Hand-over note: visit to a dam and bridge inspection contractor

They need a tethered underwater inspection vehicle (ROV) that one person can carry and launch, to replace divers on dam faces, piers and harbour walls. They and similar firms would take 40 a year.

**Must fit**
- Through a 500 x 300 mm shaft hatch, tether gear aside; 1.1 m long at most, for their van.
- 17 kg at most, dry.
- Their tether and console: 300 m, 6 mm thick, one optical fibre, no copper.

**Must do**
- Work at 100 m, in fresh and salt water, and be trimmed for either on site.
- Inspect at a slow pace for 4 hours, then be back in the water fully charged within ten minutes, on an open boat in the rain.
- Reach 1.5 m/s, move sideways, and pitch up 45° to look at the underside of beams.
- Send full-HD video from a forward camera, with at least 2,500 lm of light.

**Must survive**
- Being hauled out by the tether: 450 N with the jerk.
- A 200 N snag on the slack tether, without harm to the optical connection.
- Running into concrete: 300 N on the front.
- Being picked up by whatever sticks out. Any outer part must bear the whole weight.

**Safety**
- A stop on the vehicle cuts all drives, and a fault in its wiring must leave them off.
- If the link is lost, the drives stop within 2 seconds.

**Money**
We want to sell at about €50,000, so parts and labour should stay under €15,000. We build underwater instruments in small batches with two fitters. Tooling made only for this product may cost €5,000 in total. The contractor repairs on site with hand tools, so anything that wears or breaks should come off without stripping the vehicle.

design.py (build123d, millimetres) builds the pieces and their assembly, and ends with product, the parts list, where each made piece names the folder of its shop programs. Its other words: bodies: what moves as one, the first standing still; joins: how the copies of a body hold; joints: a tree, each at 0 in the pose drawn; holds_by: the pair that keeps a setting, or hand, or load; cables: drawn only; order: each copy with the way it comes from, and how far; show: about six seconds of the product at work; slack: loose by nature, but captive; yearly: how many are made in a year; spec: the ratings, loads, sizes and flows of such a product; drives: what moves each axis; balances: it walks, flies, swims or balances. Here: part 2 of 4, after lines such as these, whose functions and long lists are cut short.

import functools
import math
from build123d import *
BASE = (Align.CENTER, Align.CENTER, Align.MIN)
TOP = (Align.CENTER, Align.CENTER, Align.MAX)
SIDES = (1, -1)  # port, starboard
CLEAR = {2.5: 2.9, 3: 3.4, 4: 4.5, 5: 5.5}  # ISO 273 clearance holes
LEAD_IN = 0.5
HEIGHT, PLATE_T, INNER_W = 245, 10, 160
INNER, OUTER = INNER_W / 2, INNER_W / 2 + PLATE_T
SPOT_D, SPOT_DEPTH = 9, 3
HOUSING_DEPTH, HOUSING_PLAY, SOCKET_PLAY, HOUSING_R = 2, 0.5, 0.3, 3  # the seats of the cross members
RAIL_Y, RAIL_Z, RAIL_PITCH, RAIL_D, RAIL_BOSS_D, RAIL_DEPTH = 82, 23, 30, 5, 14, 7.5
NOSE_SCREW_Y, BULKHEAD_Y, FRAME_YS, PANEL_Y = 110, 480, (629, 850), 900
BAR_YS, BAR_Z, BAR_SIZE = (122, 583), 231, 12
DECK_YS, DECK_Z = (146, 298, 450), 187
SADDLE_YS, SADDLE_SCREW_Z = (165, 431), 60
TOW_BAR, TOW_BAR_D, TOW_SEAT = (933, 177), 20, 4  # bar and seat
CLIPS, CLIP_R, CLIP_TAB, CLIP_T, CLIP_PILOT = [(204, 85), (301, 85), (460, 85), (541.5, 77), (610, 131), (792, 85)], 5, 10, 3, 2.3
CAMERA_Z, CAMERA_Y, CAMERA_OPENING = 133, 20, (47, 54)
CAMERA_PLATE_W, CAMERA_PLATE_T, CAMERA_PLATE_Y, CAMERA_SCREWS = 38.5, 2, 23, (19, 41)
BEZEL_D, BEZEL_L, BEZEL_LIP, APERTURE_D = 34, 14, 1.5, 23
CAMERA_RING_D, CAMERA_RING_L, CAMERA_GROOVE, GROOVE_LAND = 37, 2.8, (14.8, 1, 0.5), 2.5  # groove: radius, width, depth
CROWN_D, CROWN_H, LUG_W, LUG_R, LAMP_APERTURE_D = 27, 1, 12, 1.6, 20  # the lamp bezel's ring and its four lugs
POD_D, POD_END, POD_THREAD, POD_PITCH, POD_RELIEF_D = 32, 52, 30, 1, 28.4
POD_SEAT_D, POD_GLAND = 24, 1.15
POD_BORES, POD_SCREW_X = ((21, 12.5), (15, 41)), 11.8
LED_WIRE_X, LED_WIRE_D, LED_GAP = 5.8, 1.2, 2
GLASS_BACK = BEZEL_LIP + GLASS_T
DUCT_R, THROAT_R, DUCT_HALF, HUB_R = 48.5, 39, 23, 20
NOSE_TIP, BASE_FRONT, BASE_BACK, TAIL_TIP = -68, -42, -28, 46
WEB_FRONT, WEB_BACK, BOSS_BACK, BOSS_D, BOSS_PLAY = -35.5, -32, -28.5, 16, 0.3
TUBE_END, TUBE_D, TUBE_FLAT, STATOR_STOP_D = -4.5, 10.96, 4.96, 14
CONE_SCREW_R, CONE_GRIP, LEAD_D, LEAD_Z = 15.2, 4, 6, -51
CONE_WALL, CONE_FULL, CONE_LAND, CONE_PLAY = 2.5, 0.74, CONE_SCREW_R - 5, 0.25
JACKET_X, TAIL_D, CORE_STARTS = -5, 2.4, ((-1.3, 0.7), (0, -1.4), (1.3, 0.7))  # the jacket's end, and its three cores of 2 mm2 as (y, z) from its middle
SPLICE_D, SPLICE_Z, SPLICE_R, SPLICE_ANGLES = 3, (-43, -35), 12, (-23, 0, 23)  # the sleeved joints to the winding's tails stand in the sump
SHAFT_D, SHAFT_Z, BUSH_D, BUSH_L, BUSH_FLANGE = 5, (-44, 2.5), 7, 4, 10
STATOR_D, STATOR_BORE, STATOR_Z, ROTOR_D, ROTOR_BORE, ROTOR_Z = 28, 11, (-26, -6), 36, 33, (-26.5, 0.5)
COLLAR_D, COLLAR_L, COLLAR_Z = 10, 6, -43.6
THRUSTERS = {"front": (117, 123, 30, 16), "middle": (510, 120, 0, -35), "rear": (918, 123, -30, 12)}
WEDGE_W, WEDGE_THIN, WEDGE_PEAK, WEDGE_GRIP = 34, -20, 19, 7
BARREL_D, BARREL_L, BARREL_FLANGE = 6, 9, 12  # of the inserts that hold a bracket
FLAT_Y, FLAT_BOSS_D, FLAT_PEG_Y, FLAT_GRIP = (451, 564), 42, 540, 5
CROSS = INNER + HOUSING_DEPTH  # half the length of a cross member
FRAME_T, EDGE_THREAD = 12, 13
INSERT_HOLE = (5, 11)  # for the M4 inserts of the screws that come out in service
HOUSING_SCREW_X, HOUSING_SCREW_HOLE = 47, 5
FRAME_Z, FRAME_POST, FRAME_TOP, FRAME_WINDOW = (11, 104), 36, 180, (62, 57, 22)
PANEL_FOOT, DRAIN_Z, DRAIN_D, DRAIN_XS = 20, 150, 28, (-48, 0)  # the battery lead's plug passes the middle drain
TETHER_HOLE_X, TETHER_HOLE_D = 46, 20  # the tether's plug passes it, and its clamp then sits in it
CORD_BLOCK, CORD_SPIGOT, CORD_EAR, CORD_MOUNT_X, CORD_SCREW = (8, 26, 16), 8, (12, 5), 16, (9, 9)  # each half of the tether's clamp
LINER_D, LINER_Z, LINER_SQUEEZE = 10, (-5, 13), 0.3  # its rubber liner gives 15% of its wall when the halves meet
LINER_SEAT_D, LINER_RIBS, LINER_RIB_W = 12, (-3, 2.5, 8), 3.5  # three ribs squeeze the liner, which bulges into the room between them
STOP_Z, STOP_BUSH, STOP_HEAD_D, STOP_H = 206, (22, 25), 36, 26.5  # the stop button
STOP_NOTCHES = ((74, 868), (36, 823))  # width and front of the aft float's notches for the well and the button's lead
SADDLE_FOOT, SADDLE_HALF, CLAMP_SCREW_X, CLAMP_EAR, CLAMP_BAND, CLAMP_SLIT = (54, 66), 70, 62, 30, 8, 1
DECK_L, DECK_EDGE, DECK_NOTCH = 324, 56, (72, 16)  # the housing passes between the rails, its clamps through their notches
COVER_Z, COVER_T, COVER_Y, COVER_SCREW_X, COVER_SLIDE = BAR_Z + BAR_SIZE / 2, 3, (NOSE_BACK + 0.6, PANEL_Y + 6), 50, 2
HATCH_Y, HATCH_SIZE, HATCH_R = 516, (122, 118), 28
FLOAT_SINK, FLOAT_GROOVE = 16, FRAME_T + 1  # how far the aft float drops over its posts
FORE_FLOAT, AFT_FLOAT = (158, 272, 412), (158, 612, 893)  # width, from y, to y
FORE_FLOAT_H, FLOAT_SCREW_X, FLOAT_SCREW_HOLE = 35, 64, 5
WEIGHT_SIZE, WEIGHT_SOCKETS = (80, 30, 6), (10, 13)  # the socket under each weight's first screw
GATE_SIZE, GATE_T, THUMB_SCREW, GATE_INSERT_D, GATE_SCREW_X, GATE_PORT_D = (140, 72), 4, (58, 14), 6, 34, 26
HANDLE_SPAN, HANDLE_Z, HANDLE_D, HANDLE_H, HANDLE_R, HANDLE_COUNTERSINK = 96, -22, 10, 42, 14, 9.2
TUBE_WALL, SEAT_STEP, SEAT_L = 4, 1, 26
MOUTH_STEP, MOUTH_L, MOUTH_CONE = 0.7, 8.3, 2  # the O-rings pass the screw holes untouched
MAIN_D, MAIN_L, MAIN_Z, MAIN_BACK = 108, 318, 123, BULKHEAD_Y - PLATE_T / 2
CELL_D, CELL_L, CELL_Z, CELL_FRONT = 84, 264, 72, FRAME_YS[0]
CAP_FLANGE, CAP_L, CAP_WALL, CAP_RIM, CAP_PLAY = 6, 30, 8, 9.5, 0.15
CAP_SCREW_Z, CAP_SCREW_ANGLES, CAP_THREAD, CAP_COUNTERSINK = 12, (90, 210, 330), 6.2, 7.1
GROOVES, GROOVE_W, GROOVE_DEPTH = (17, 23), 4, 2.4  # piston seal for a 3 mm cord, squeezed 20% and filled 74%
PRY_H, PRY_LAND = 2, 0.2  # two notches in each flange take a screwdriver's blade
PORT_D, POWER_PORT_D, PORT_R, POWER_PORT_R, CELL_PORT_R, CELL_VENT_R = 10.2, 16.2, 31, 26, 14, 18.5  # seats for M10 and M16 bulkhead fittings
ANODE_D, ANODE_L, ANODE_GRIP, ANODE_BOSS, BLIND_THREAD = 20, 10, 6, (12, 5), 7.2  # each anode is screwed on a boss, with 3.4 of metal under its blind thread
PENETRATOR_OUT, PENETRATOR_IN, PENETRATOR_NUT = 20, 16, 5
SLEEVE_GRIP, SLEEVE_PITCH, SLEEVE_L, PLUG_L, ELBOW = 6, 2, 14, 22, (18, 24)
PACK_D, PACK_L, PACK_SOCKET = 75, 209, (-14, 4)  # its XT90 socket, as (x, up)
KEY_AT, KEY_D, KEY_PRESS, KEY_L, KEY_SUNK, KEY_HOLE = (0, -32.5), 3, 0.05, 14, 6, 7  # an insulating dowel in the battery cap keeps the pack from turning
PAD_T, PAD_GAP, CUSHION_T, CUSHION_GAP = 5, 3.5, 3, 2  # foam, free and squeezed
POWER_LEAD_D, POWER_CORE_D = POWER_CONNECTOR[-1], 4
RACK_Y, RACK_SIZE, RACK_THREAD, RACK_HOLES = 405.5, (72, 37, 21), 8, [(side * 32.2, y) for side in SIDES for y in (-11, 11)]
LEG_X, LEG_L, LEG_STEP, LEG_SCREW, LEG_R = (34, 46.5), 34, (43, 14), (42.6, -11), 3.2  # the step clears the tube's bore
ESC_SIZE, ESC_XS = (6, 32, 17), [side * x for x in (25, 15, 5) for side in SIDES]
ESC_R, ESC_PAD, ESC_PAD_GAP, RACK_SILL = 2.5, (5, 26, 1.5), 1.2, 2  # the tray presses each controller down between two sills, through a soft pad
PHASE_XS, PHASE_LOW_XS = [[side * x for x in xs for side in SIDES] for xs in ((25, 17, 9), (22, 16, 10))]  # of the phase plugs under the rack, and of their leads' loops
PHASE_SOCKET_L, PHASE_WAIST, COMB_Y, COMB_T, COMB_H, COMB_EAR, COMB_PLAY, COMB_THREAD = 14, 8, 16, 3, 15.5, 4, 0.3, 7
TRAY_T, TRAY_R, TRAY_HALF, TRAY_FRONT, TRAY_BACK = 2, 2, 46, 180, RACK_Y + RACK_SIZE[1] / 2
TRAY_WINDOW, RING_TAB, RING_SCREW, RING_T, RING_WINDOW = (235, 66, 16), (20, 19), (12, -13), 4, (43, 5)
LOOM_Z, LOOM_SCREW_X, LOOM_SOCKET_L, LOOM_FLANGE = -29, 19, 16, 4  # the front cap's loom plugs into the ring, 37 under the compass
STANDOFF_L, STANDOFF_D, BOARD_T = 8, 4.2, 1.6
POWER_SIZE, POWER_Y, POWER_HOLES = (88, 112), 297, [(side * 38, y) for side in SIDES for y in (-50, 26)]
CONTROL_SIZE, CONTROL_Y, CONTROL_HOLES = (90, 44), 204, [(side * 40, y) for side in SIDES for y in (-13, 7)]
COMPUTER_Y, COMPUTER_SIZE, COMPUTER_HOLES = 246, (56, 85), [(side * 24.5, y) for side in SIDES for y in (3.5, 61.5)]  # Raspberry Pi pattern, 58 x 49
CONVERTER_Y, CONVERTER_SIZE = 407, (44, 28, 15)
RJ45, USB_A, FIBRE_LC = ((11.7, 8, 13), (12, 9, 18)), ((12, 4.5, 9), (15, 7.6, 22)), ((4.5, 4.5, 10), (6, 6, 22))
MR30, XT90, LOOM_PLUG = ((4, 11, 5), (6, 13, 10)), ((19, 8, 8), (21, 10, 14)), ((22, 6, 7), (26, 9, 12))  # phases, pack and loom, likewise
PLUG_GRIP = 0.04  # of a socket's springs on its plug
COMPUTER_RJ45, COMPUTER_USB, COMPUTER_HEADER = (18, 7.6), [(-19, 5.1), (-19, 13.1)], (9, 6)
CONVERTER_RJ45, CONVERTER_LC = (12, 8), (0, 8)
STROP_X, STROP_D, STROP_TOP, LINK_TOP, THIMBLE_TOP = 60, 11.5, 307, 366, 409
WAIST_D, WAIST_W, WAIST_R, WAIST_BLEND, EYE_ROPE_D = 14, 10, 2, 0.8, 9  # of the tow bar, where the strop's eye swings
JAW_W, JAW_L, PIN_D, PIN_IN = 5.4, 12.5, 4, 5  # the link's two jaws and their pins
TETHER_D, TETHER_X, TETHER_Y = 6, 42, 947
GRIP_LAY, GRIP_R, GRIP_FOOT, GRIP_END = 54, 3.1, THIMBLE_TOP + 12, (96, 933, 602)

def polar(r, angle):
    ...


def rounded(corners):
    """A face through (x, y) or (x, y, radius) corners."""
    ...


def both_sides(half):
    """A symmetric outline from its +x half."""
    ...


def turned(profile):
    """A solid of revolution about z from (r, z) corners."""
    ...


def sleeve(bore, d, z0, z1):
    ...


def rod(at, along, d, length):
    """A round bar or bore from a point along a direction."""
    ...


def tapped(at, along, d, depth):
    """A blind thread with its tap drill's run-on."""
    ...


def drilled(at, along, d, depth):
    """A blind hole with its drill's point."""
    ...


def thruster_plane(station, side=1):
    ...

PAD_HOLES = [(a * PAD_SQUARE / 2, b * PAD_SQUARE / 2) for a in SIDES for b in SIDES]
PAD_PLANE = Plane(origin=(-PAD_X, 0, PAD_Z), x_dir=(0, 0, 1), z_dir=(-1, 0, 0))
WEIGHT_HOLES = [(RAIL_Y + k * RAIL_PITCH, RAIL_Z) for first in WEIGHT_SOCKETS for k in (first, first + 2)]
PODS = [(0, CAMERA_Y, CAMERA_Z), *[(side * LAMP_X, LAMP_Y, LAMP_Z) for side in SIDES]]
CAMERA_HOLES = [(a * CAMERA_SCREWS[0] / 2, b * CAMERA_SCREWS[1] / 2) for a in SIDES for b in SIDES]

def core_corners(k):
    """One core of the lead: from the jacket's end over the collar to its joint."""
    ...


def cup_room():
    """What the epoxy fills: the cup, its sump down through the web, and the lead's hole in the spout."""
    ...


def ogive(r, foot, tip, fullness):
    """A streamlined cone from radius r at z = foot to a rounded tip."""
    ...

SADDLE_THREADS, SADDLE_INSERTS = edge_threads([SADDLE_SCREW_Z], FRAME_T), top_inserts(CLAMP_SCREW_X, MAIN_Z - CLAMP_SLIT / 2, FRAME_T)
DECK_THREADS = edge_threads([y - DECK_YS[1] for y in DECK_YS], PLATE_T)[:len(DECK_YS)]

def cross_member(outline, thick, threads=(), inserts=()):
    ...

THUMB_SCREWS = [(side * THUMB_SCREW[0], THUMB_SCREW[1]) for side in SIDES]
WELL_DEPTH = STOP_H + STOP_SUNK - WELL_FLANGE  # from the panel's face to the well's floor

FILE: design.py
def make_tether_clamp():
    """One of two like halves, which two cross screws shut round the liner. They stay on the tether; the spigot sits in the stern panel, and each ear takes a screw."""
    (thick, width, high), (ear, ear_t), (y, z) = CORD_BLOCK, CORD_EAR, CORD_SCREW
    spigot, lip, seat, crest = TETHER_HOLE_D / 2 - 0.2, TETHER_D / 2 + 0.5, LINER_SEAT_D / 2, LINER_D / 2 - LINER_SQUEEZE
    ribs = [corner for at in LINER_RIBS for corner in ((seat, at), (crest, at), (crest, at + LINER_RIB_W), (seat, at + LINER_RIB_W))]
    with BuildPart() as half:
        with BuildSketch():
            RectangleRounded(2 * thick, width, 1.5)
        extrude(amount=high)
        with BuildSketch():
            SlotCenterToCenter(2 * CORD_MOUNT_X, ear)
        extrude(amount=ear_t)
        add(turned([(0, -CORD_SPIGOT), (spigot - 1, -CORD_SPIGOT), (spigot, 1 - CORD_SPIGOT), (spigot, 0), (0, 0)]))
        add(turned([(0, -CORD_SPIGOT), (lip + 1, -CORD_SPIGOT), (lip, 1 - CORD_SPIGOT), (lip, LINER_Z[0]), (seat, LINER_Z[0]), *ribs, (seat, LINER_Z[1]), (lip, LINER_Z[1]),
                    (lip, high - 2), (lip + 1.5, high), (0, high)]), mode=Mode.SUBTRACT)
        split(bisect_by=Plane.YZ)
        with Locations((CORD_MOUNT_X, 0)):
            Hole(CLEAR[4] / 2)
        for side in SIDES:
            add(rod((0, side * y, z), (1, 0, 0), CLEAR[3], thick), mode=Mode.SUBTRACT)
        add(rod((thick, -y, z), (-1, 0, 0), 4, 6), mode=Mode.SUBTRACT)  # for an insert
    return half.part


def saddle_outline():
    with BuildSketch() as outline:
        add(rounded(both_sides([(CROSS, SADDLE_FOOT[0]), (CROSS, SADDLE_FOOT[1]), (SADDLE_HALF, SADDLE_FOOT[1], 5), (SADDLE_HALF, MAIN_Z - CLAMP_SLIT / 2)])))
        with Locations((0, MAIN_Z)):
            Circle(MAIN_D / 2, mode=Mode.SUBTRACT)
    return outline.sketch


def make_saddle():
    return cross_member(saddle_outline(), FRAME_T, SADDLE_THREADS, SADDLE_INSERTS)


def clamp_outline():
    with BuildSketch() as outline:
        with Locations((0, MAIN_Z)):
            Circle(MAIN_D / 2 + CLAMP_BAND)
            Rectangle(2 * SADDLE_HALF, 2 * CLAMP_EAR)
        fillet([v for v in outline.vertices() if abs(v.X) < SADDLE_HALF - 1 and abs(v.Y - MAIN_Z - CLAMP_EAR) < 0.01], 4.5)
        with Locations((0, MAIN_Z)):
            Circle(MAIN_D / 2, mode=Mode.SUBTRACT)
        with Locations((0, MAIN_Z + CLAMP_SLIT / 2)):
            Rectangle(INNER_W, MAIN_D * 2, align=(Align.CENTER, Align.MAX), mode=Mode.SUBTRACT)
    return outline.sketch


def make_clamp():
    with BuildPart() as clamp:
        extrude(clamp_outline(), FRAME_T, dir=(0, 0, 1))
        for side in SIDES:
            add(rod((side * CLAMP_SCREW_X, MAIN_Z, FRAME_T / 2), (0, 1, 0), CLEAR[4], CLAMP_EAR + 1), mode=Mode.SUBTRACT)
    return clamp.part


FLOAT_SCREW_Y = sum(FORE_FLOAT[1:]) / 2


def deck_outline():
    reach, width = DECK_NOTCH
    with BuildSketch() as outline:
        with Locations(((DECK_EDGE + CROSS) / 2, 0)):
            Rectangle(CROSS - DECK_EDGE, DECK_L)
        with Locations(*[(0, y - DECK_YS[1]) for y in SADDLE_YS]):
            RectangleRounded(2 * reach, width, HOUSING_R + 0.5, mode=Mode.SUBTRACT)
    return outline.sketch


def make_deck_rail():
    """Stiffens a plate and carries the fore float; turned over, it fits the other side."""
    with BuildPart() as rail:
        add(cross_member(deck_outline(), PLATE_T, DECK_THREADS))
        with Locations((FLOAT_SCREW_X, FLOAT_SCREW_Y - DECK_YS[1])):
            Hole(INSERT_HOLE[0] / 2)
    return rail.part


def make_top_bar():
    with BuildPart() as bar:
        Box(2 * CROSS, BAR_SIZE, BAR_SIZE)
        for side in SIDES:
            add(tapped((side * CROSS, 0, 0), (-side, 0, 0), 4, EDGE_THREAD), mode=Mode.SUBTRACT)
        with GridLocations(2 * COVER_SCREW_X, 0, 2, 1):
            Hole(2)
    return bar.part


TOW_HALF, TOW_THREAD = INNER + TOW_SEAT, EDGE_THREAD + 2


def make_tow_bar():
    """Takes the tether's pull in a waist with rounded roots and edges."""
    with BuildPart() as bar:
        with BuildSketch(Plane.XZ) as section:
            Rectangle(TOW_BAR_D / 2, 2 * TOW_HALF, align=(Align.MIN, Align.CENTER))
            chamfer(section.vertices().group_by(Axis.X)[-1], LEAD_IN)
            with Locations((WAIST_D / 2, STROP_X)):
                RectangleRounded(TOW_BAR_D, WAIST_W, WAIST_R, align=(Align.MIN, Align.CENTER), mode=Mode.SUBTRACT)
            fillet([v for v in section.vertices().group_by(Axis.X)[-1] if abs(v.Y - STROP_X) < WAIST_W], WAIST_BLEND)
        revolve(axis=Axis.Z)
        for side in SIDES:
            add(tapped((0, 0, side * TOW_HALF), (0, 0, -side), 4, TOW_THREAD), mode=Mode.SUBTRACT)
    return bar.part


COVER_SCREWS = [(side * COVER_SCREW_X, y) for y in (BAR_YS[0], BAR_YS[1], PANEL_Y) for side in SIDES]


def cover_outline():
    with BuildSketch() as outline:
        with Locations((0, sum(COVER_Y) / 2)):
            RectangleRounded(INNER_W - 0.6, COVER_Y[1] - COVER_Y[0], 2)
        with Locations(*COVER_SCREWS):
            SlotCenterToCenter(COVER_SLIDE, CLEAR[4], rotation=90, mode=Mode.SUBTRACT)  # the plates grow more with heat than the cover
        with Locations((0, HATCH_Y)):
            RectangleRounded(*HATCH_SIZE, HATCH_R, mode=Mode.SUBTRACT)  # for a hand to reach the tether's plug, and for the air to leave
    return outline.sketch


def make_top_cover():
    return cross_member(cover_outline(), COVER_T)


DECK_TOP = DECK_Z + PLATE_T / 2


def float_outline(size):
    width, y0, y1 = size
    with BuildSketch() as outline:
        with Locations((0, (y0 + y1) / 2)):
            RectangleRounded(width, y1 - y0, 3)
    return outline.sketch


FLOAT_SCREWS = [(side * FLOAT_SCREW_X, FLOAT_SCREW_Y) for side in SIDES]


def make_fore_float():
    """Closed-cell rigid PVC foam for 200 m, screwed down on the deck rails."""
    with BuildPart() as block:
        extrude(float_outline(FORE_FLOAT), FORE_FLOAT_H, dir=(0, 0, 1))
        with Locations(*FLOAT_SCREWS):
            Hole(FLOAT_SCREW_HOLE / 2)
    return block.part


def aft_float_outline():
    with BuildSketch() as outline:
        add(float_outline(AFT_FLOAT))
        with Locations((0, AFT_FLOAT[2])):
            for width, front in STOP_NOTCHES:
                RectangleRounded(width, 2 * (AFT_FLOAT[2] - front), 9, mode=Mode.SUBTRACT)
    return outline.sketch


def make_aft_float():
    """Two grooves drop over the battery frames' posts, and the cover traps it."""
    with BuildPart() as block:
        extrude(Plane.XY.offset(-FLOAT_SINK) * aft_float_outline(), COVER_Z - FRAME_TOP + FLOAT_SINK, dir=(0, 0, 1))
        with Locations(*[(0, y) for y in FRAME_YS]):
            Box(INNER_W, FLOAT_GROOVE, FLOAT_SINK, align=TOP, mode=Mode.SUBTRACT)
    return block.part


def make_trim_weight():
    with BuildPart() as weight:
        Box(*WEIGHT_SIZE, align=BASE)
        with GridLocations(2 * RAIL_PITCH, 0, 2, 1):
            Hole(CLEAR[4] / 2)
    return weight.part


GATE_SCREWS, HANDLE_SCREWS = [(side * GATE_SCREW_X, 0) for side in SIDES], [(side * HANDLE_SPAN / 2, HANDLE_Z) for side in SIDES]


def gate_outline():
    with BuildSketch() as outline:
        RectangleRounded(*GATE_SIZE, 12)
        with Locations(*THUMB_SCREWS):
            Circle(CLEAR[5] / 2, mode=Mode.SUBTRACT)
        with Locations(*GATE_SCREWS):
            Circle(CLEAR[4] / 2, mode=Mode.SUBTRACT)
        with Locations((0, CELL_PORT_R)):
            Circle(GATE_PORT_D / 2, mode=Mode.SUBTRACT)
    return outline.sketch


def make_battery_gate():
    """Stays on the battery's aft cap and carries its handle, so the battery goes in one way only."""
    with BuildPart() as gate:
        extrude(gate_outline(), GATE_T, dir=(0, 0, 1))
        with Locations(*[Pos(*at) * Rot(180, 0, 0) for at in HANDLE_SCREWS]):
            CounterSinkHole(CLEAR[4] / 2, HANDLE_COUNTERSINK / 2, GATE_T, 90)
    return gate.part


# ---------------------------------------------------------------- pressure housings


def seat_d(d):
    return d - 2 * TUBE_WALL + SEAT_STEP


def tube_profile(d, length):
    """Bore of one end, as (r, z) from the mouth: a relief past the screw holes, a 20 degree lead-in for the O-rings, then their seat."""
    seat = seat_d(d) / 2
    return [(seat + MOUTH_STEP + LEAD_IN, 0), (seat + MOUTH_STEP, LEAD_IN), (seat + MOUTH_STEP, MOUTH_L), (seat, MOUTH_L + MOUTH_CONE), (seat, SEAT_L), (d / 2 - TUBE_WALL, SEAT_L + 1)]


def tube_screws(d, length):
    return [((*polar(d / 2, angle), z), (*polar(-1, angle), 0)) for z in (CAP_SCREW_Z - CAP_FLANGE, length - CAP_SCREW_Z + CAP_FLANGE) for angle in CAP_SCREW_ANGLES]


def housing_tube(d, length):
    bore = tube_profile(d, length)
    with BuildPart() as tube:
        add(turned([(d / 2, 0), *bore, *[(r, length - z) for r, z in reversed(bore)], (d / 2, length)]))
        for at, along in tube_screws(d, length):
            with Locations(Plane(origin=at, z_dir=-Vector(along))):
                CounterSinkHole(CLEAR[3] / 2, CAP_COUNTERSINK / 2, TUBE_WALL + 1, 90)
    return tube.part


def make_electronics_tube():
    return housing_tube(MAIN_D, MAIN_L)


def make_battery_tube():
    return housing_tube(CELL_D, CELL_L)


def cap_radii(d):
    """Of the spigot, the grooves' root and the recess."""
    return (seat_d(d) - CAP_PLAY) / 2, seat_d(d) / 2 - GROOVE_DEPTH, seat_d(d) / 2 - CAP_RIM


def cap_land(d):
    """From the flange to the spigot: it fills the tube's mouth under the screws."""
    spigot, end = cap_radii(d)[0], CAP_FLANGE + MOUTH_L - 0.3
    return [(spigot + MOUTH_STEP, CAP_FLANGE), (spigot + MOUTH_STEP, end), (spigot, end + MOUTH_CONE)]


def cap_threads(d):
    return [((*polar(cap_radii(d)[0] + MOUTH_STEP, angle), CAP_SCREW_Z), (*polar(-1, angle), 0), 3, CAP_THREAD) for angle in CAP_SCREW_ANGLES]


def pry_floor(d):
    return seat_d(d) / 2 + MOUTH_STEP + PRY_LAND


def end_cap(d, ports, threads=(), power_ports=(), boss=False):
    """The wet face lies on z = 0, with or without a boss for an anode; the spigot carries two O-rings and three radial threads, the flange two pry notches."""
    spigot, root, recess = cap_radii(d)
    grooves = [corner for z in GROOVES for corner in ((spigot, z), (root, z), (root, z + GROOVE_W), (spigot, z + GROOVE_W))]
    with BuildPart() as cap:
        add(turned([(0, 0), (d / 2 - LEAD_IN, 0), (d / 2, LEAD_IN), (d / 2, CAP_FLANGE), *cap_land(d), *grooves, (spigot, CAP_L - 1), (spigot - 1, CAP_L),
                    (recess, CAP_L), (recess, CAP_WALL), (0, CAP_WALL)]))
        if boss:
            Cylinder(ANODE_BOSS[0] / 2, ANODE_BOSS[1], align=TOP)
        for places, hole in ((ports, PORT_D), (power_ports, POWER_PORT_D)):
            for at in places:
                add(rod((*at, 0), (0, 0, 1), hole, CAP_WALL), mode=Mode.SUBTRACT)
        with Locations(*[(side * (pry_floor(d) + TUBE_WALL), 0, CAP_FLANGE) for side in SIDES]):
            Box(2 * TUBE_WALL, d, PRY_H, align=TOP, mode=Mode.SUBTRACT)
        for hole in (*cap_threads(d), *threads):
            add(tapped(*hole), mode=Mode.SUBTRACT)
    return cap.part


def port_pair(angle):
    return [polar(PORT_R, angle), polar(PORT_R, 180 - angle)]


# As (x, up), port side first. A closed socket spanner passes over every fitting: the closest are 20 apart.
REAR_PORTS = {"front": port_pair(-3), "middle": port_pair(-41), "rear": port_pair(35), "switch": [(0, 0)], "tether": [(0, PORT_R)]}
FRONT_PORTS = {"lamp": port_pair(30), "camera": [(0, PORT_R)], "depth": port_pair(-30)[:1], "vent": port_pair(-30)[1:]}
POWER_PORT, CELL_PORT, CELL_VENT_PORT = (0, -POWER_PORT_R), (0, CELL_PORT_R), (0, CELL_VENT_R)
REAR_HOLES, FRONT_HOLES = [[at for places in ports.values() for at in places] for ports in (REAR_PORTS, FRONT_PORTS)]
LEG_THREADS = [((side * LEG_SCREW[0], LEG_SCREW[1], CAP_L), (0, 0, -1), 3, 7) for side in SIDES]
REAR_CAP_THREADS = [*LEG_THREADS, *[((side * HOUSING_SCREW_X, 0, 0), (0, 0, 1), 4, BLIND_THREAD) for side in SIDES]]
GATE_THREADS = [((*at, 0), (0, 0, 1), 4, BLIND_THREAD) for at in GATE_SCREWS]
ANODE_THREADS = [((0, 0, -ANODE_BOSS[1]), (0, 0, 1), 4, BLIND_THREAD)]
KEY_SEAT = ((*KEY_AT, CAP_L), (0, 0, -1), KEY_D, KEY_HOLE)


def make_rear_cap():
    return end_cap(MAIN_D, REAR_HOLES, REAR_CAP_THREADS, [POWER_PORT])


def make_front_cap():
    return end_cap(MAIN_D, FRONT_HOLES, ANODE_THREADS, boss=True)


def make_battery_cap():
    """The battery's nose, with its vent, its anode and the pack's dowel."""
    with BuildPart() as cap:
        add(end_cap(CELL_D, [CELL_VENT_PORT], ANODE_THREADS, boss=True))
        add(drilled(*KEY_SEAT), mode=Mode.SUBTRACT)
    return cap.part


def make_socket_cap():
    """The battery's aft end, with its socket and the gate's threads."""
    return end_cap(CELL_D, [], GATE_THREADS, [CELL_PORT])


# ---------------------------------------------------------------- electronics

STANDOFFS = [*[(x, POWER_Y + y) for x, y in POWER_HOLES], *[(x, CONTROL_Y + y) for x, y in CONTROL_HOLES], *[(x, COMPUTER_Y + y) for x, y in COMPUTER_HOLES]]
RING_SCREWS = [(side * RING_SCREW[0], RING_SCREW[1]) for side in SIDES]
TRAY_BEND = TRAY_R + TRAY_T


def tray_floor():
    with BuildSketch() as floor:
        with Locations((0, (TRAY_FRONT + TRAY_BEND + TRAY_BACK) / 2)):
            Rectangle(2 * TRAY_HALF, TRAY_BACK - TRAY_FRONT - TRAY_BEND)
        with Locations((0, TRAY_WINDOW[0])):
            RectangleRounded(*TRAY_WINDOW[1:], 2, mode=Mode.SUBTRACT)
        with Locations(*STANDOFFS):
            Circle(STANDOFF_D / 2, mode=Mode.SUBTRACT)
        with Locations(*[(x, RACK_Y + y) for x, y in RACK_HOLES]):
            Circle(CLEAR[3] / 2, mode=Mode.SUBTRACT)
    return floor.sketch


def make_tray():
    """Its top face lies on z = 0; its aft end is screwed on the controller rack, and a tab in front carries the ring."""
    half, drop = RING_TAB
    with BuildPart() as tray:
        extrude(tray_floor(), TRAY_T, dir=(0, 0, -1))
        with BuildSketch(Plane.YZ):
            with Locations((TRAY_FRONT + TRAY_BEND, -TRAY_BEND)):
                Circle(TRAY_BEND)
                Circle(TRAY_R, mode=Mode.SUBTRACT)
                Rectangle(TRAY_BEND, TRAY_BEND, align=(Align.MAX, Align.MIN), mode=Mode.INTERSECT)
            with Locations((TRAY_FRONT, -TRAY_BEND)):
                Rectangle(TRAY_T, drop - TRAY_BEND, align=(Align.MIN, Align.MAX))
        extrude(amount=half, both=True)
        for x, z in RING_SCREWS:
            add(rod((x, TRAY_FRONT, z), (0, 1, 0), STANDOFF_D, TRAY_T), mode=Mode.SUBTRACT)
    return tray.part


def ring_outline():
    reach, sill = RING_WINDOW
    with BuildSketch() as window:
        Circle(reach)
        with Locations((0, sill)):
            Rectangle(2 * reach, reach, align=(Align.CENTER, Align.MIN), mode=Mode.INTERSECT)
        fillet(window.vertices(), 3)
    with BuildSketch() as outline:
        Circle(MAIN_D / 2 - TUBE_WALL - 0.5)
        add(window.sketch, mode=Mode.SUBTRACT)
        with Locations(*RING_SCREWS):
            Circle(CLEAR[3] / 2, mode=Mode.SUBTRACT)
        with Locations((0, LOOM_Z)):
            Rectangle(*[size + 0.4 for size in LOOM_PLUG[1][:2]], mode=Mode.SUBTRACT)
            with GridLocations(2 * LOOM_SCREW_X, 0, 2, 1):
                Circle(CLEAR[3] / 2, mode=Mode.SUBTRACT)
    return outline.sketch


def make_tray_ring():
    """Steadies the tray's free end in the bore, and carries the socket for the front cap's loom."""
    return cross_member(ring_outline(), RING_T)


RACK_SLOT, RACK_POCKET_L = (ESC_SIZE[0] + 0.4, ESC_SIZE[2] + ESC_PAD_GAP), ESC_SIZE[1] + 0.8
COMB_SCREWS = [at for at in RACK_HOLES if at[1] > 0]
LEG_END = MAIN_BACK - CAP_L - RACK_Y
LEG_HOLES = [((side * LEG_SCREW[0], LEG_END, LEG_SCREW[1] + TRAY_T), (0, -1, 0), CLEAR[3], LEG_L) for side in SIDES]


def rack_outline():
    (inside, outside), half, reach = LEG_X, RACK_SIZE[0] / 2, RACK_SIZE[1] / 2
    return rounded(both_sides([(half, -reach), (half, LEG_END - LEG_L, LEG_R), (outside, LEG_END - LEG_L), (outside, LEG_END), (inside, LEG_END), (inside, reach, LEG_R)]))

def make_controller_rack():
    """Heat sink for the six speed controllers, which lie in heat paste and lift out under the tray, and the tray's foot. Its legs are bolted with heat paste on the rear cap, which the water cools: about 1 K a watt."""
    step_x, step_z = LEG_STEP
    with BuildPart() as rack:
        extrude(rack_outline(), RACK_SIZE[2], dir=(0, 0, -1))
        with Locations(*[(x, 0) for x in ESC_XS]):
            Box(RACK_SLOT[0], RACK_SIZE[1], RACK_SLOT[1] - RACK_SILL, align=TOP, mode=Mode.SUBTRACT)
        with BuildSketch():
            with Locations(*[(x, 0) for x in ESC_XS]):
                SlotOverall(RACK_POCKET_L, RACK_SLOT[0], rotation=90)
        extrude(amount=-RACK_SLOT[1], mode=Mode.SUBTRACT)
        with Locations(*[(side * LEG_X[1], LEG_END - LEG_L / 2, -step_z) for side in SIDES]):
            Box(2 * (LEG_X[1] - step_x), LEG_L, RACK_SIZE[2], align=TOP, mode=Mode.SUBTRACT)
        for at in RACK_HOLES:
            add(tapped((*at, 0), (0, 0, -1), 3, RACK_THREAD), mode=Mode.SUBTRACT)
        for at in COMB_SCREWS:
            add(tapped((*at, -RACK_SIZE[2]), (0, 0, 1), 3, COMB_THREAD), mode=Mode.SUBTRACT)
        for hole in LEG_HOLES:
            add(rod(*hole), mode=Mode.SUBTRACT)
    return rack.part


PHASE_DROP = (MR30[1][1] + COMB_PLAY) / 2  # of the phase plugs' middles under the rack


def make_socket_comb():
    """Screwed under the rack, on z = 0, it holds the six phase sockets by their waists; the battery's cores pass its middle gap."""
    waist, tall, _ = MR30[0]
    with BuildPart() as comb:
        with BuildSketch(Plane.XZ.offset(-COMB_Y)):
            Rectangle(RACK_SIZE[0], COMB_H, align=(Align.CENTER, Align.MAX))
            with Locations((0, TRAY_T + RACK_SIZE[2])):
                Circle(MAIN_D / 2 - TUBE_WALL - 1.5, mode=Mode.INTERSECT)
            with Locations(*[(x, 0) for x in PHASE_XS]):
                Rectangle(waist + COMB_PLAY, PHASE_DROP + (tall + COMB_PLAY) / 2, align=(Align.CENTER, Align.MAX), mode=Mode.SUBTRACT)
            Rectangle(2 * POWER_CORE_D + 1.2, POWER_CORE_D + 2, align=(Align.CENTER, Align.MAX), mode=Mode.SUBTRACT)
        extrude(amount=COMB_T / 2, both=True)
        with Locations(*COMB_SCREWS):
            Box(RACK_SIZE[0] - 2 * COMB_SCREWS[0][0], 2 * (COMB_Y - COMB_SCREWS[0][1]), COMB_EAR, align=TOP)
            Hole(CLEAR[3] / 2)
    return comb.part


def bare_board(size, holes):
    with BuildPart() as board:
        Box(*size, BOARD_T, align=BASE)
        with Locations(*holes):
            Hole(1.6)
    return board.part


def make_power_board():
    return bare_board(POWER_SIZE, POWER_HOLES)


def make_control_board():
    return bare_board(CONTROL_SIZE, CONTROL_HOLES)


# ---------------------------------------------------------------- camera and lamp pods

POD_THREAD_Z = (GLASS_BACK + POD_GLAND, BEZEL_L - 2)
POD_THREADS = [((side * POD_SCREW_X, 0, POD_END), (0, 0, -1), 2.5, 6) for side in SIDES]
BEZEL_BORE, BEZEL_THREAD_Z = POD_THREAD - 1.1 * POD_PITCH, GLASS_BACK + 0.6
INSERT_Z, BOARD_FACE = GLASS_BACK + 0.2, POD_BORES[0][1] - BOARD_T  # a reflector or hood stands clear of the window
HOOD_L, REFLECTOR_L = BOARD_FACE - 0.5 - INSERT_Z, BOARD_FACE - LED_GAP - INSERT_Z  # a nylon ring keeps the reflector off the LED's solder joints


def make_pod_body():
    """The window seats on its rim, inside the O-ring."""
    (wide, step), (narrow, floor) = POD_BORES
    start, end = POD_THREAD_Z
    with BuildPart() as body:
        add(turned([(wide / 2, GLASS_BACK), (POD_SEAT_D / 2, GLASS_BACK), (POD_SEAT_D / 2, start), (POD_THREAD / 2 - 0.6, start), (POD_THREAD / 2, start + 0.6), (POD_THREAD / 2, end),
                    (POD_RELIEF_D / 2, end), (POD_RELIEF_D / 2, BEZEL_L + 0.5), (POD_D / 2, BEZEL_L + 0.5), (POD_D / 2, POD_END - LEAD_IN), (POD_D / 2 - LEAD_IN, POD_END),
                    (5, POD_END), (5, floor), (narrow / 2, floor), (narrow / 2, step), (wide / 2, step)]))
        for hole in POD_THREADS:
            add(tapped(*hole), mode=Mode.SUBTRACT)
    return body.part


def bezel(front, aperture, rim):
    """Screws on a pod over its window; rim is its outside, as (r, z) from the front."""
    return turned([(aperture / 2 + 1, front), *rim, (BEZEL_D / 2, BEZEL_L), (POD_THREAD / 2, BEZEL_L), (POD_THREAD / 2, BEZEL_THREAD_Z),
                   (BEZEL_BORE / 2, BEZEL_THREAD_Z), (BEZEL_BORE / 2, BEZEL_LIP), (aperture / 2, BEZEL_LIP), (aperture / 2, front + 1)])


CAMERA_RIM = [(CAMERA_RING_D / 2 - LEAD_IN, 0), (CAMERA_RING_D / 2, LEAD_IN), (CAMERA_RING_D / 2, CAMERA_RING_L), (BEZEL_D / 2, CAMERA_RING_L)]
LAMP_RIM = [(BEZEL_D / 2 - LEAD_IN, -CROWN_H), (BEZEL_D / 2, LEAD_IN - CROWN_H)]
GROOVE_START = math.degrees((GROOVE_LAND + CAMERA_GROOVE[1]) / 2 / CAMERA_GROOVE[0])


def make_camera_bezel():
    """A wide ring with a fine groove, broken by four lands."""
    radius, width, depth = CAMERA_GROOVE
    with BuildPart() as ring:
        add(bezel(0, APERTURE_D, CAMERA_RIM))
        with BuildSketch():
            with PolarLocations(0, 4):
                SlotArc(Edge.make_circle(radius, start_angle=GROOVE_START, end_angle=90 - GROOVE_START), width)
        extrude(amount=depth, mode=Mode.SUBTRACT)
    return ring.part


def crown_gaps():
    with BuildSketch() as gaps:
        Circle(BEZEL_D / 2 + 4)
        Circle(CROWN_D / 2, mode=Mode.SUBTRACT)
        with PolarLocations(0, 2, angular_range=180):
            Rectangle(2 * BEZEL_D, LUG_W, mode=Mode.SUBTRACT)
        fillet(gaps.vertices(), LUG_R)
    return gaps.sketch


def make_lamp_bezel():
    """A raised ring with four lugs."""
    with BuildPart() as ring:
        add(bezel(-CROWN_H, LAMP_APERTURE_D, LAMP_RIM))
        extrude(crown_gaps(), CROWN_H, dir=(0, 0, -1), mode=Mode.SUBTRACT)
    return ring.part


INSERT_D = POD_BORES[0][0] - 0.1
REFLECTOR_BORE, HOOD_BORE = [(9.9, 0), (4, REFLECTOR_L - 0.5), (4, REFLECTOR_L)], [(9.9, 0), (7.5, 2.4), (7.5, HOOD_L)]


def make_reflector():
    return turned([(INSERT_D / 2, REFLECTOR_L), (INSERT_D / 2, 0), *REFLECTOR_BORE])


def make_lens_hood():
    return turned([(INSERT_D / 2, HOOD_L), (INSERT_D / 2, 0), *HOOD_BORE])


def camera_plate_outline():
    half, tall = CAMERA_PLATE_W / 2, CAMERA_OPENING[1] / 2 - 0.4
    with BuildSketch() as outline:
        with BuildLine():
            Polyline((half, -14), (half, 14))
            ThreePointArc((half, 14), (0, tall), (-half, 14))
            Polyline((-half, 14), (-half, -14))
            ThreePointArc((-half, -14), (0, -tall), (half, -14))
        make_face()
        Circle(BEZEL_D / 2 + 0.15, mode=Mode.SUBTRACT)
        with Locations(*CAMERA_HOLES):
            Circle(1.2, mode=Mode.SUBTRACT)
    return outline.sketch


def make_camera_plate():
    """Centres the camera in the nose's opening."""
    return cross_member(camera_plate_outline(), CAMERA_PLATE_T)


# ---------------------------------------------------------------- bought parts, to their catalogue sizes

HEADS = {"ISO4762": {2: (3.8, 2, 1.5), 2.5: (4.5, 2.5, 2), 3: (5.5, 3, 2.5), 4: (7, 4, 3)}, "ISO7380": {2.5: (4.7, 1.4, 1.5), 3: (5.7, 1.65, 2), 4: (7.6, 2.2, 2.5)},
         "ISO10642": {3: (6.72, 1.86, 2), 4: (8.96, 2.48, 2.5)}, "TAPPING": {2.2: (4.2, 1.8, 1.3), 2.9: (5.5, 2.4, 1.8)}}  # head diameter, head height, key


def hexagon(across, z0, z1):
    with BuildPart() as prism:
        with BuildSketch(Plane.XY.offset(z0)):
            RegularPolygon(across / 2, 6, major_radius=False)
        extrude(amount=z1 - z0)
    return prism.part


def screw(standard, d, length):
    head, high, key = HEADS[standard][d]
    r, top = head / 2, 0 if standard == "ISO10642" else high
    crown = {"ISO4762": [(d / 2, 0), (r, 0), (r, 0.9 * high), (0.9 * r, high)], "ISO10642": [(d / 2, -high), (r, 0)]}.get(standard, [(d / 2, 0), (r, 0), (r, 0.2 * high), (0.8 * r, 0.65 * high), (0.45 * r, high)])
    recess = [Pos(0, 0, top) * Box(*size, 0.55 * high, align=TOP) for size in ((2 * key, 0.4 * key), (0.4 * key, 2 * key))] if standard == "TAPPING" else hexagon(key, top - 0.55 * high, top)
    return turned([(0, -length), (0.38 * d, -length), (d / 2, 0.12 * d - length), *crown, (0, top)]) - recess


def insert(d, length):
    return sleeve(d, d + 1, -length, 0)


def dowel(d, length):
    r = d / 2
    return turned([(0, 0), (r - 0.2, 0), (r, 0.5), (r, length - 0.5), (r - 0.2, length), (0, length)])


def make_plate_insert():
    """Its flange lies on the plate's inner face, so that the bracket's screw draws it in."""
    return turned([(2, -BARREL_L), (BARREL_D / 2, -BARREL_L), (BARREL_D / 2, 0), (BARREL_FLANGE / 2, 0), (BARREL_FLANGE / 2, 1), (2, 1)])


def o_ring(bore, cord):
    return Solid.make_torus((bore + cord) / 2, cord / 2)


def make_stator():
    """Nine wound teeth on a hub with a keying flat."""
    front, back = STATOR_Z
    with BuildPart() as stator:
        with Locations((0, 0, front)):
            Cylinder(7.6, back - front, align=BASE)
        with PolarLocations(0, 9, 20):
            with Locations((10, 0, front)):
                Box(5.4, 4.8, back - front, align=BASE)
            with Locations((13.2, 0, front + 2)):
                Box(1.8, 7.6, back - front - 4, align=BASE)
        Cylinder(STATOR_D / 2, -2 * front, mode=Mode.INTERSECT)
        with BuildSketch(Plane.XY.offset(front)):
            Circle(STATOR_BORE / 2)
            with Locations((STATOR_BORE / 2 + 0.5, 0)):
                Rectangle(2, TUBE_D, mode=Mode.SUBTRACT)
        extrude(amount=back - front, mode=Mode.SUBTRACT)
    return stator.part


def make_rotor():
    """A steel ring lined with twelve magnets."""
    with BuildPart() as rotor:
        with PolarLocations(ROTOR_BORE / 2 - 0.8, 12):
            with Locations((0, 0, STATOR_Z[0] + 1)):
                Box(2.4, 6, STATOR_Z[1] - STATOR_Z[0] - 2, align=BASE)
        add(sleeve(ROTOR_BORE, ROTOR_D, *ROTOR_Z))
    return rotor.part


def make_bush():
    return turned([(SHAFT_D / 2 + 0.03, -BUSH_L), (BUSH_D / 2, -BUSH_L), (BUSH_D / 2, 0), (BUSH_FLANGE / 2, 0), (BUSH_FLANGE / 2, 1), (SHAFT_D / 2 + 0.03, 1)])


def make_collar():
    return sleeve(SHAFT_D + 0.02, COLLAR_D, 0, COLLAR_L) - rod((0, 0, COLLAR_L / 2), (1, 0, 0), 3, COLLAR_D)


def make_potting():
    """Seals and holds 12 of the jacket, its cores and their joints: 2 of epoxy to every wall and 1.8 between the joints."""
    room, skin = cup_room(), ogive(HUB_R - 0.5, BASE_FRONT, NOSE_TIP + 0.5, CONE_FULL) + rod((0, 0, BASE_FRONT), (0, 0, 1), 2 * HUB_R - 1, HUB_R)
    with BuildPart() as epoxy:
        add(room)
        add(skin, mode=Mode.INTERSECT)
        add(rod((JACKET_X + 0.5, 0, LEAD_Z), (-1, 0, 0), LEAD_D, HUB_R), mode=Mode.SUBTRACT)
        for k, angle in enumerate(SPLICE_ANGLES):
            with BuildLine() as core:
                FilletPolyline(*core_corners(k)[:2], (*polar(SPLICE_R, angle), WEB_BACK + 1), radius=3 * TAIL_D)
            with BuildSketch(Plane(origin=core.line @ 0, z_dir=core.line % 0)):
                Circle(TAIL_D / 2)
            sweep(mode=Mode.SUBTRACT)
        with Locations(*[(*polar(SPLICE_R, angle), SPLICE_Z[0]) for angle in SPLICE_ANGLES]):
            Cylinder(SPLICE_D / 2, SPLICE_Z[1] - SPLICE_Z[0], align=BASE, mode=Mode.SUBTRACT)
    return epoxy.part


def port_fitting(head, bore=0.0, stud=10):
    """A stud under a flange with a groove for its O-ring; head is (r, z) corners above the flange."""
    r, top = stud / 2, head[-1][1]
    return turned([(bore / 2, -PENETRATOR_IN), (r, -PENETRATOR_IN), (r, 0), (r + 0.3, 0), (r + 0.3, 1.15), (r + 2.3, 1.15), (r + 2.3, 0), (r + 3, 0), (r + 3, 3), *head, (bore / 2, top)])


def make_penetrator(bore=LEAD_D + 0.4):
    return port_fitting([(6.5, 3), (6.5, PENETRATOR_OUT - 2), (5.5, PENETRATOR_OUT)], bore) + (hexagon(14, 3, 14) - rod((0, 0, 3), (0, 0, 1), bore, 11))


def make_plug_head(high):
    return port_fitting([(6, 3), (6, high)]) + hexagon(14, 3, 8)


def make_anode():
    """It seals nothing, and comes off from outside."""
    r, hole, seat = ANODE_D / 2, CLEAR[4] / 2, SPOT_D / 2
    return turned([(hole, 0), (r, 0), (r, ANODE_L - 1), (r - 1, ANODE_L), (seat, ANODE_L), (seat, ANODE_GRIP), (hole, ANODE_GRIP)])


def make_switch():
    """A mushroom head on a threaded bush; its collar lies on z = 0."""
    (bush, length), r = STOP_BUSH, STOP_HEAD_D / 2
    return turned([(0, -length), (bush / 2, -length), (bush / 2, 0), (14, 0), (14, 5), (7, 5), (7, 15), (r, 15), (r, 21), (r - 3, 24), (r / 2, STOP_H - 0.5), (0, STOP_H)])


def make_socket(stud, flats, nose, high, *_):
    return port_fitting([(nose / 2, 3), (nose / 2, high)], stud=stud) + hexagon(flats, 3, 7)


def plug_sleeve(nose, high, outside):
    mouth = high - SLEEVE_GRIP
    return [(0, high), (nose / 2, high), (nose / 2, mouth), (outside / 2, mouth), (outside / 2, mouth + SLEEVE_L)]


def make_connector_plug(stud, flats, nose, high, outside, cable):
    """Its knurled sleeve screws over the socket in three turns."""
    return turned([*plug_sleeve(nose, high, outside), (cable / 2 + 2.5, high - SLEEVE_GRIP + SLEEVE_L + 2), (cable / 2 + 1.5, high + PLUG_L), (0, high + PLUG_L)])


def make_elbow_plug(stud, flats, nose, high, outside, cable):
    """The same with its lead leaving along y."""
    rise, reach = ELBOW
    body = [(nose / 2, high - SLEEVE_GRIP + SLEEVE_L), (nose / 2, high + rise + 7), (nose / 2 - 2, high + rise + 9), (0, high + rise + 9)]
    return turned([*plug_sleeve(nose, high, outside), *body]) + rod((0, 0, high + rise), (0, 1, 0), cable + 3, reach)


def make_port_nut(stud=10, flats=14):
    return hexagon(flats, 0, PENETRATOR_NUT) - rod((0, 0, 0), (0, 0, 1), stud, PENETRATOR_NUT)


def make_handle():
    """A bow of round bar, tapped in both feet."""
    half, top = HANDLE_SPAN / 2, HANDLE_H - HANDLE_D / 2
    with BuildPart() as handle:
        with BuildLine(Plane.XZ):
            FilletPolyline((-half, 0), (-half, top), (half, top), (half, 0), radius=HANDLE_R)
        with BuildSketch():
            with Locations((-half, 0)):
                Circle(HANDLE_D / 2)
        sweep()
        with GridLocations(HANDLE_SPAN, 0, 2, 1):
            Cylinder(2, 10, align=BASE, mode=Mode.SUBTRACT)
    return handle.part


def make_thumb_screw():
    return turned([(0, -12), (2.5, -12), (2.5, 0), (5, 0), (5, 7.5), (10, 7.5), (10, 11.5), (0, 11.5)])


def make_lead_clip():
    """A P-clip with its two leaves shut; its screw stands on the origin and its loop runs along y."""
    with BuildPart() as clip:
        with BuildSketch(Plane.XZ):
            with Locations((CLIP_TAB, CLIP_R)):
                Circle(CLIP_R - 0.6)
            with Locations((CLIP_TAB / 2 - 1.5, CLIP_T / 2)):
                Rectangle(CLIP_TAB + 5, CLIP_T)
            with Locations((CLIP_TAB, CLIP_R)):
                Circle(LEAD_D / 2, mode=Mode.SUBTRACT)
        extrude(amount=4, both=True)
        Hole(1.6, 2 * CLIP_T)
    return clip.part


def data_plug(inside, outside):
    """Its shoulder lies on z = 0, and its lead leaves along z."""
    return Box(*inside, align=TOP) + Box(*outside, align=BASE)


def socket_room(plug):
    width, height, length = plug[0]
    return width - PLUG_GRIP, height - PLUG_GRIP, length


def mouth(at, y, way):
    """The place of a data plug in a face that looks along y."""
    return Plane(origin=(at[0], y, at[1]), x_dir=(1, 0, 0), z_dir=(0, way, 0)).location


def make_phase_socket():
    """Its face lies on z = 0 and its tail leaves along -z; the comb grips its waist."""
    width, height, _ = MR30[1]
    with BuildPart() as socket:
        Box(width, height, PHASE_SOCKET_L, align=TOP)
        with BuildSketch(Plane.XY.offset(-PHASE_WAIST)):
            Rectangle(width, height)
            Rectangle(*MR30[0][:2], mode=Mode.SUBTRACT)
        extrude(amount=(COMB_T + COMB_PLAY) / 2, both=True, mode=Mode.SUBTRACT)
        Box(*socket_room(MR30), align=TOP, mode=Mode.SUBTRACT)
    return socket.part


def make_loom_socket():
    """Its face lies on z = 0, flush with the ring."""
    width, height, _ = LOOM_PLUG[1]
    with BuildPart() as socket:
        Box(width, height, LOOM_SOCKET_L, align=TOP)
        with BuildSketch(Plane.XY.offset(-RING_T)):
            SlotCenterToCenter(2 * LOOM_SCREW_X, height)
            with GridLocations(2 * LOOM_SCREW_X, 0, 2, 1):
                Circle(1.5, mode=Mode.SUBTRACT)
        extrude(amount=-LOOM_FLANGE)
        Box(*socket_room(LOOM_PLUG), align=TOP, mode=Mode.SUBTRACT)
    return socket.part


def make_speed_controller():
    with BuildPart() as controller:
        with BuildSketch():
            RectangleRounded(*ESC_SIZE[:2], ESC_R)
        extrude(amount=ESC_SIZE[2])
    return controller.part


def make_battery_pack():
    """Its front end has a hole for the dowel, its aft end the socket."""
    with BuildPart() as pack:
        Cylinder(PACK_D / 2, PACK_L, align=BASE)
        with Locations(KEY_AT):
            Cylinder(KEY_D / 2 + 0.2, KEY_L - KEY_SUNK, align=BASE, mode=Mode.SUBTRACT)
        with Locations((-PACK_SOCKET[0], PACK_SOCKET[1], PACK_L)):
            Box(*socket_room(XT90), align=TOP, mode=Mode.SUBTRACT)
    return pack.part


def make_pack_pad():
    return sleeve(2 * cap_radii(CELL_D)[2], PACK_D, 0, PAD_T) - rod((*KEY_AT, 0), (0, 0, 1), KEY_D + 0.2, PAD_T)


def make_computer():
    length = COMPUTER_SIZE[1]
    with BuildPart() as computer:
        with Locations((0, length / 2)):
            Box(*COMPUTER_SIZE, BOARD_T, align=BASE)
        with Locations(*COMPUTER_HOLES):
            Hole(1.35)
        with Locations((COMPUTER_USB[0][0], length - 8.5, BOARD_T), (-1, length - 8.5, BOARD_T)):
            Box(14, 17, 15, align=BASE)  # USB
        with Locations((COMPUTER_RJ45[0], length - 10.5, BOARD_T)):
            Box(16, 21, 13.5, align=BASE)  # Ethernet
        for at, size in ((COMPUTER_RJ45, RJ45), *[(at, USB_A) for at in COMPUTER_USB]):
            with Locations(mouth(at, length, 1)):
                Box(*socket_room(size), align=TOP, mode=Mode.SUBTRACT)
        with Locations((0, 30, BOARD_T)):
            Box(20, 20, 9, align=BASE)  # heat sink
        with Locations((0, COMPUTER_HEADER[0], BOARD_T)):
            Box(16, 6, COMPUTER_HEADER[1], align=BASE)  # socket for supply and sensor bus
    return computer.part


def make_converter():
    with BuildPart() as converter:
        Box(*CONVERTER_SIZE, align=BASE)
        for at, size in ((CONVERTER_RJ45, RJ45), (CONVERTER_LC, FIBRE_LC)):
            with Locations(mouth(at, -CONVERTER_SIZE[1] / 2, -1)):
                Box(*socket_room(size), align=TOP, mode=Mode.SUBTRACT)
    return converter.part


def make_led():
    """On its round board, whose back lies on z = 0; the wires come through two holes to the pads in front."""
    with BuildPart() as led:
        Cylinder(10, BOARD_T, align=TOP)
        with GridLocations(2 * LED_WIRE_X, 0, 2, 1):
            Hole(LED_WIRE_D / 2 + 0.1)
        with Locations((0, 0, -BOARD_T)):
            Box(5.5, 5.5, 1.5, align=TOP)
        with Locations((0, 0, -BOARD_T - 1.5)):
            Sphere(2.7)
    return led.part


def make_camera_module():
    return turned([(0, -7.4), (3.5, -7), (6.2, -6), (6.2, -7), (7.2, -7), (7.2, -BOARD_T), (10, -BOARD_T), (10, 0), (7.2, 0), (7.2, 18), (0, 18)])


def rope_eye(z, radius, d):
    return Solid.make_torus(radius, d / 2, Plane.YZ.shift_origin((0, 0, z)))


def make_strop():
    """A covered rope sling. One eye is seized round the tow bar's waist, too small to pass the shoulders; the other, of the bare core, lies round the link's pin."""
    eye, top = (WAIST_D + EYE_ROPE_D) / 2 + 0.2, STROP_TOP - TOW_BAR[1]
    body = turned([(0, eye), (3.5, eye), (STROP_D / 2, eye + 10), (STROP_D / 2, top - 0.3), (0, top - 0.3)])
    return rope_eye(0, eye, EYE_ROPE_D) + body + rope_eye(top + PIN_IN, PIN_D / 2 + 2.3, 4.4)


LINK_L = LINK_TOP - STROP_TOP
PIN_ZS = (PIN_IN, LINK_L - PIN_IN)


def make_link():
    """A toggle with a jaw at each end; undoing a pin frees the tether."""
    with BuildPart() as link:
        Cylinder(STROP_D / 2, LINK_L, align=BASE)
        chamfer(link.edges().filter_by(GeomType.CIRCLE), 1)
        with Locations((0, 0, 0), (0, 0, LINK_L)):
            Box(JAW_W, STROP_D, 2 * JAW_L, mode=Mode.SUBTRACT)
        for z in PIN_ZS:
            add(rod((-STROP_D, 0, z), (1, 0, 0), PIN_D, 2 * STROP_D), mode=Mode.SUBTRACT)
    return link.part


def make_link_pin():
    return rod((0, 0, -STROP_D / 2), (0, 0, 1), PIN_D, STROP_D) - hexagon(2, STROP_D / 2 - 2.5, STROP_D / 2)


def make_thimble():
    """Its tang hangs on the link's upper pin, and its eye in the tether's grip."""
    length = THIMBLE_TOP - LINK_TOP
    with BuildPart() as thimble:
        add(turned([(0, 0.3), (5, 0.3), (7.5, 8), (8.2, 20), (7.5, 32), (5.5, length), (0, length)]))
        extrude(Plane.YZ * rounded(both_sides([(9, 0), (9, 8), (3, 30), (3, length)])), 10, both=True, mode=Mode.INTERSECT)
        with BuildSketch(Plane.XZ):
            with Locations((0, 28)):
                Ellipse(3.4, 10)
        extrude(amount=10, both=True, mode=Mode.SUBTRACT)
        with BuildSketch(Plane.YZ):
            SlotCenterToCenter(2 * PIN_IN, 2 * PIN_IN, rotation=90)
            with Locations((0, -PIN_IN)):
                Circle(PIN_D / 2 + 0.1, mode=Mode.SUBTRACT)
        extrude(amount=JAW_W / 2 - 0.2, both=True)
    return thimble.part


def make_grip_eye():
    """The bight of the grip's rope, through the thimble's eye, and the whipping from which its two legs are laid round the tether."""
    top = GRIP_FOOT - THIMBLE_TOP
    return rope_eye(-2.5, 6.2, 4) + turned([(0, 2.5), (3.5, 2.5), (6, 6), (6, top), (0, top)])


# ---------------------------------------------------------------- where every copy lies


def facing(at, way, x_dir=None):
    """A place whose z points along way."""
    return Plane(origin=at, x_dir=x_dir, z_dir=way).location


def upright(y, thick):
    """For a cross member whose middle plane stands at y."""
    return Plane.XZ.offset(-y - thick / 2).location


def on_plates(points, x, way):
    """Port copies first; way is 1 for a place that looks outboard."""
    return [facing((side * x, y, z), (side * way, 0, 0)) for side in SIDES for y, z in points]


UP, DOWN, FORE, AFT, PORT = (0, 0, 1), (0, 0, -1), (0, -1, 0), (0, 1, 0), (1, 0, 0)
FLIP = Rot(180, 0, 0)
STATIONS = [(station, side) for station in THRUSTERS for side in SIDES]
THRUSTER_NAMES = [f"{station} {'port' if side > 0 else 'starboard'}" for station, side in STATIONS]
THRUSTER = [thruster_plane(*where).location for where in STATIONS]
BLADE_TURNS = (40, 75, 20, 20, 50, 50)
PAD = PAD_PLANE.location
POD = [facing(at, (0, 1, 0), (1, 0, 0)) for at in PODS]
REAR_CAP = facing((0, MAIN_BACK, MAIN_Z), (0, -1, 0), (1, 0, 0))
MAIN_TUBE = REAR_CAP * Pos(0, 0, CAP_FLANGE)
FRONT_CAP = REAR_CAP * Pos(0, 0, MAIN_L + 2 * CAP_FLANGE) * Rot(0, 180, 0)
CELL_CAPS = [cap := facing((0, CELL_FRONT, CELL_Z), (0, 1, 0), (-1, 0, 0)), cap * Pos(0, 0, CELL_L + 2 * CAP_FLANGE) * Rot(0, 180, 0)]
CELL_TUBE = CELL_CAPS[0] * Pos(0, 0, CAP_FLANGE)
CAPS = [(REAR_CAP, MAIN_D), (FRONT_CAP, MAIN_D), *[(cap, CELL_D) for cap in CELL_CAPS]]
MAIN_FRONT, CELL_BACK = MAIN_BACK - MAIN_L - 2 * CAP_FLANGE, CELL_FRONT + CELL_L + 2 * CAP_FLANGE
PACK_BACK = CELL_FRONT + CAP_L + PAD_GAP + PACK_L
GATE = facing((0, CELL_BACK, CELL_Z), AFT, (-1, 0, 0))
WELL, CORD_GRIP = facing((0, CELL_BACK, STOP_Z), AFT, PORT), facing((TETHER_HOLE_X, CELL_BACK, DRAIN_Z), AFT, PORT)
STOP, CORD_HALVES = WELL * Pos(0, 0, -WELL_DEPTH), [CORD_GRIP * Rot(0, 0, turn) for turn in (0, 180)]
TRAY = Pos(0, 0, MAIN_Z)
DECK_BOARD = STANDOFF_L - TRAY_T  # height of a board over the tray
COMPUTER, CONVERTER = TRAY * Pos(0, COMPUTER_Y, DECK_BOARD), TRAY * Pos(0, CONVERTER_Y)
LINK = Pos(STROP_X, TOW_BAR[0], STROP_TOP)
RACK, RING = TRAY * Pos(0, RACK_Y, -TRAY_T), facing((0, TRAY_FRONT, MAIN_Z), FORE, PORT)
COMB, LOOM = RACK * Pos(0, 0, -RACK_SIZE[2]), RING * Pos(0, LOOM_Z, RING_T)
PHASES = [COMB * mouth((x, -PHASE_DROP), COMB_Y - PHASE_WAIST, -1) for x in PHASE_XS]


def each_thruster(*places):
    return [thruster * place for thruster in THRUSTER for place in places]


def each_rotor(*places):
    return [thruster * Rot(0, 0, turn) * place for thruster, turn in zip(THRUSTER, BLADE_TURNS) for place in places]


def rear_ports(*names):
    return [facing((x, MAIN_BACK, MAIN_Z + up), AFT, PORT) for name in names for x, up in REAR_PORTS[name]]


def front_ports(*names):
    return [facing((x, MAIN_FRONT, MAIN_Z + up), FORE, PORT) for name in names for x, up in FRONT_PORTS[name]]


POD_PORTS = [pod * Pos(0, 0, POD_END) for pod in POD]
CELL_VENT = facing((0, CELL_FRONT, CELL_Z + CELL_VENT_R), FORE, PORT)
ANODES = [cap * Pos(0, 0, -ANODE_BOSS[1]) * FLIP for cap in (FRONT_CAP, CELL_CAPS[0])]
CAP_PORTS = [*rear_ports(*REAR_PORTS), *front_ports(*FRONT_PORTS), CELL_VENT]
POWER_PORTS = [facing((0, MAIN_BACK, MAIN_Z - POWER_PORT_R), AFT, PORT), GATE * Pos(0, CELL_PORT_R)]
THRUSTER_PORTS, SIGNAL_PORTS = rear_ports(*THRUSTERS), [*rear_ports("switch"), *front_ports("lamp")]
BRACKET_GRIPS = [WEDGE_GRIP if THRUSTERS[station][2] else FLAT_GRIP for station, _ in STATIONS]
BRACKET_SCREWS = [[thruster * PAD * Pos(*at, grip) for at in PAD_HOLES] for thruster, grip in zip(THRUSTER, BRACKET_GRIPS)]

PLACES = {
    "Starboard plate": [Plane.YZ.offset(-INNER).location],
    "Port plate": [Plane.YZ.offset(INNER).location],
    "Nose": [Location()],
    "Bulkhead": [upright(BULKHEAD_Y, PLATE_T)],
    "Stop frame": [upright(FRAME_YS[0], FRAME_T)],
    "Guide frame": [upright(FRAME_YS[1], FRAME_T)],
    "Stern panel": [upright(PANEL_Y, PLATE_T)],
    "Saddle": [upright(y, FRAME_T) for y in SADDLE_YS],
    "Clamp": [upright(y, FRAME_T) for y in SADDLE_YS],
    "Deck rail": [Pos(0, DECK_YS[1], DECK_Z) * Rot(0, turn, 0) * Pos(0, 0, -PLATE_T / 2) for turn in (0, 180)],
    "Top bar": [Pos(0, y, BAR_Z) for y in BAR_YS],
    "Tow bar": [facing((0, *TOW_BAR), (1, 0, 0))],
    "Top cover": [Pos(0, 0, COVER_Z)],
    "Fore float": [Pos(0, 0, DECK_TOP)],
    "Aft float": [Pos(0, 0, FRAME_TOP)],
    "Trim weight": [facing((side * INNER, y + RAIL_PITCH, z), (-side, 0, 0), AFT) for side in SIDES for y, z in WEIGHT_HOLES[::2]],
    "Battery gate": [GATE],
    "Gate screw": [GATE * Pos(*at, GATE_T) for at in GATE_SCREWS],
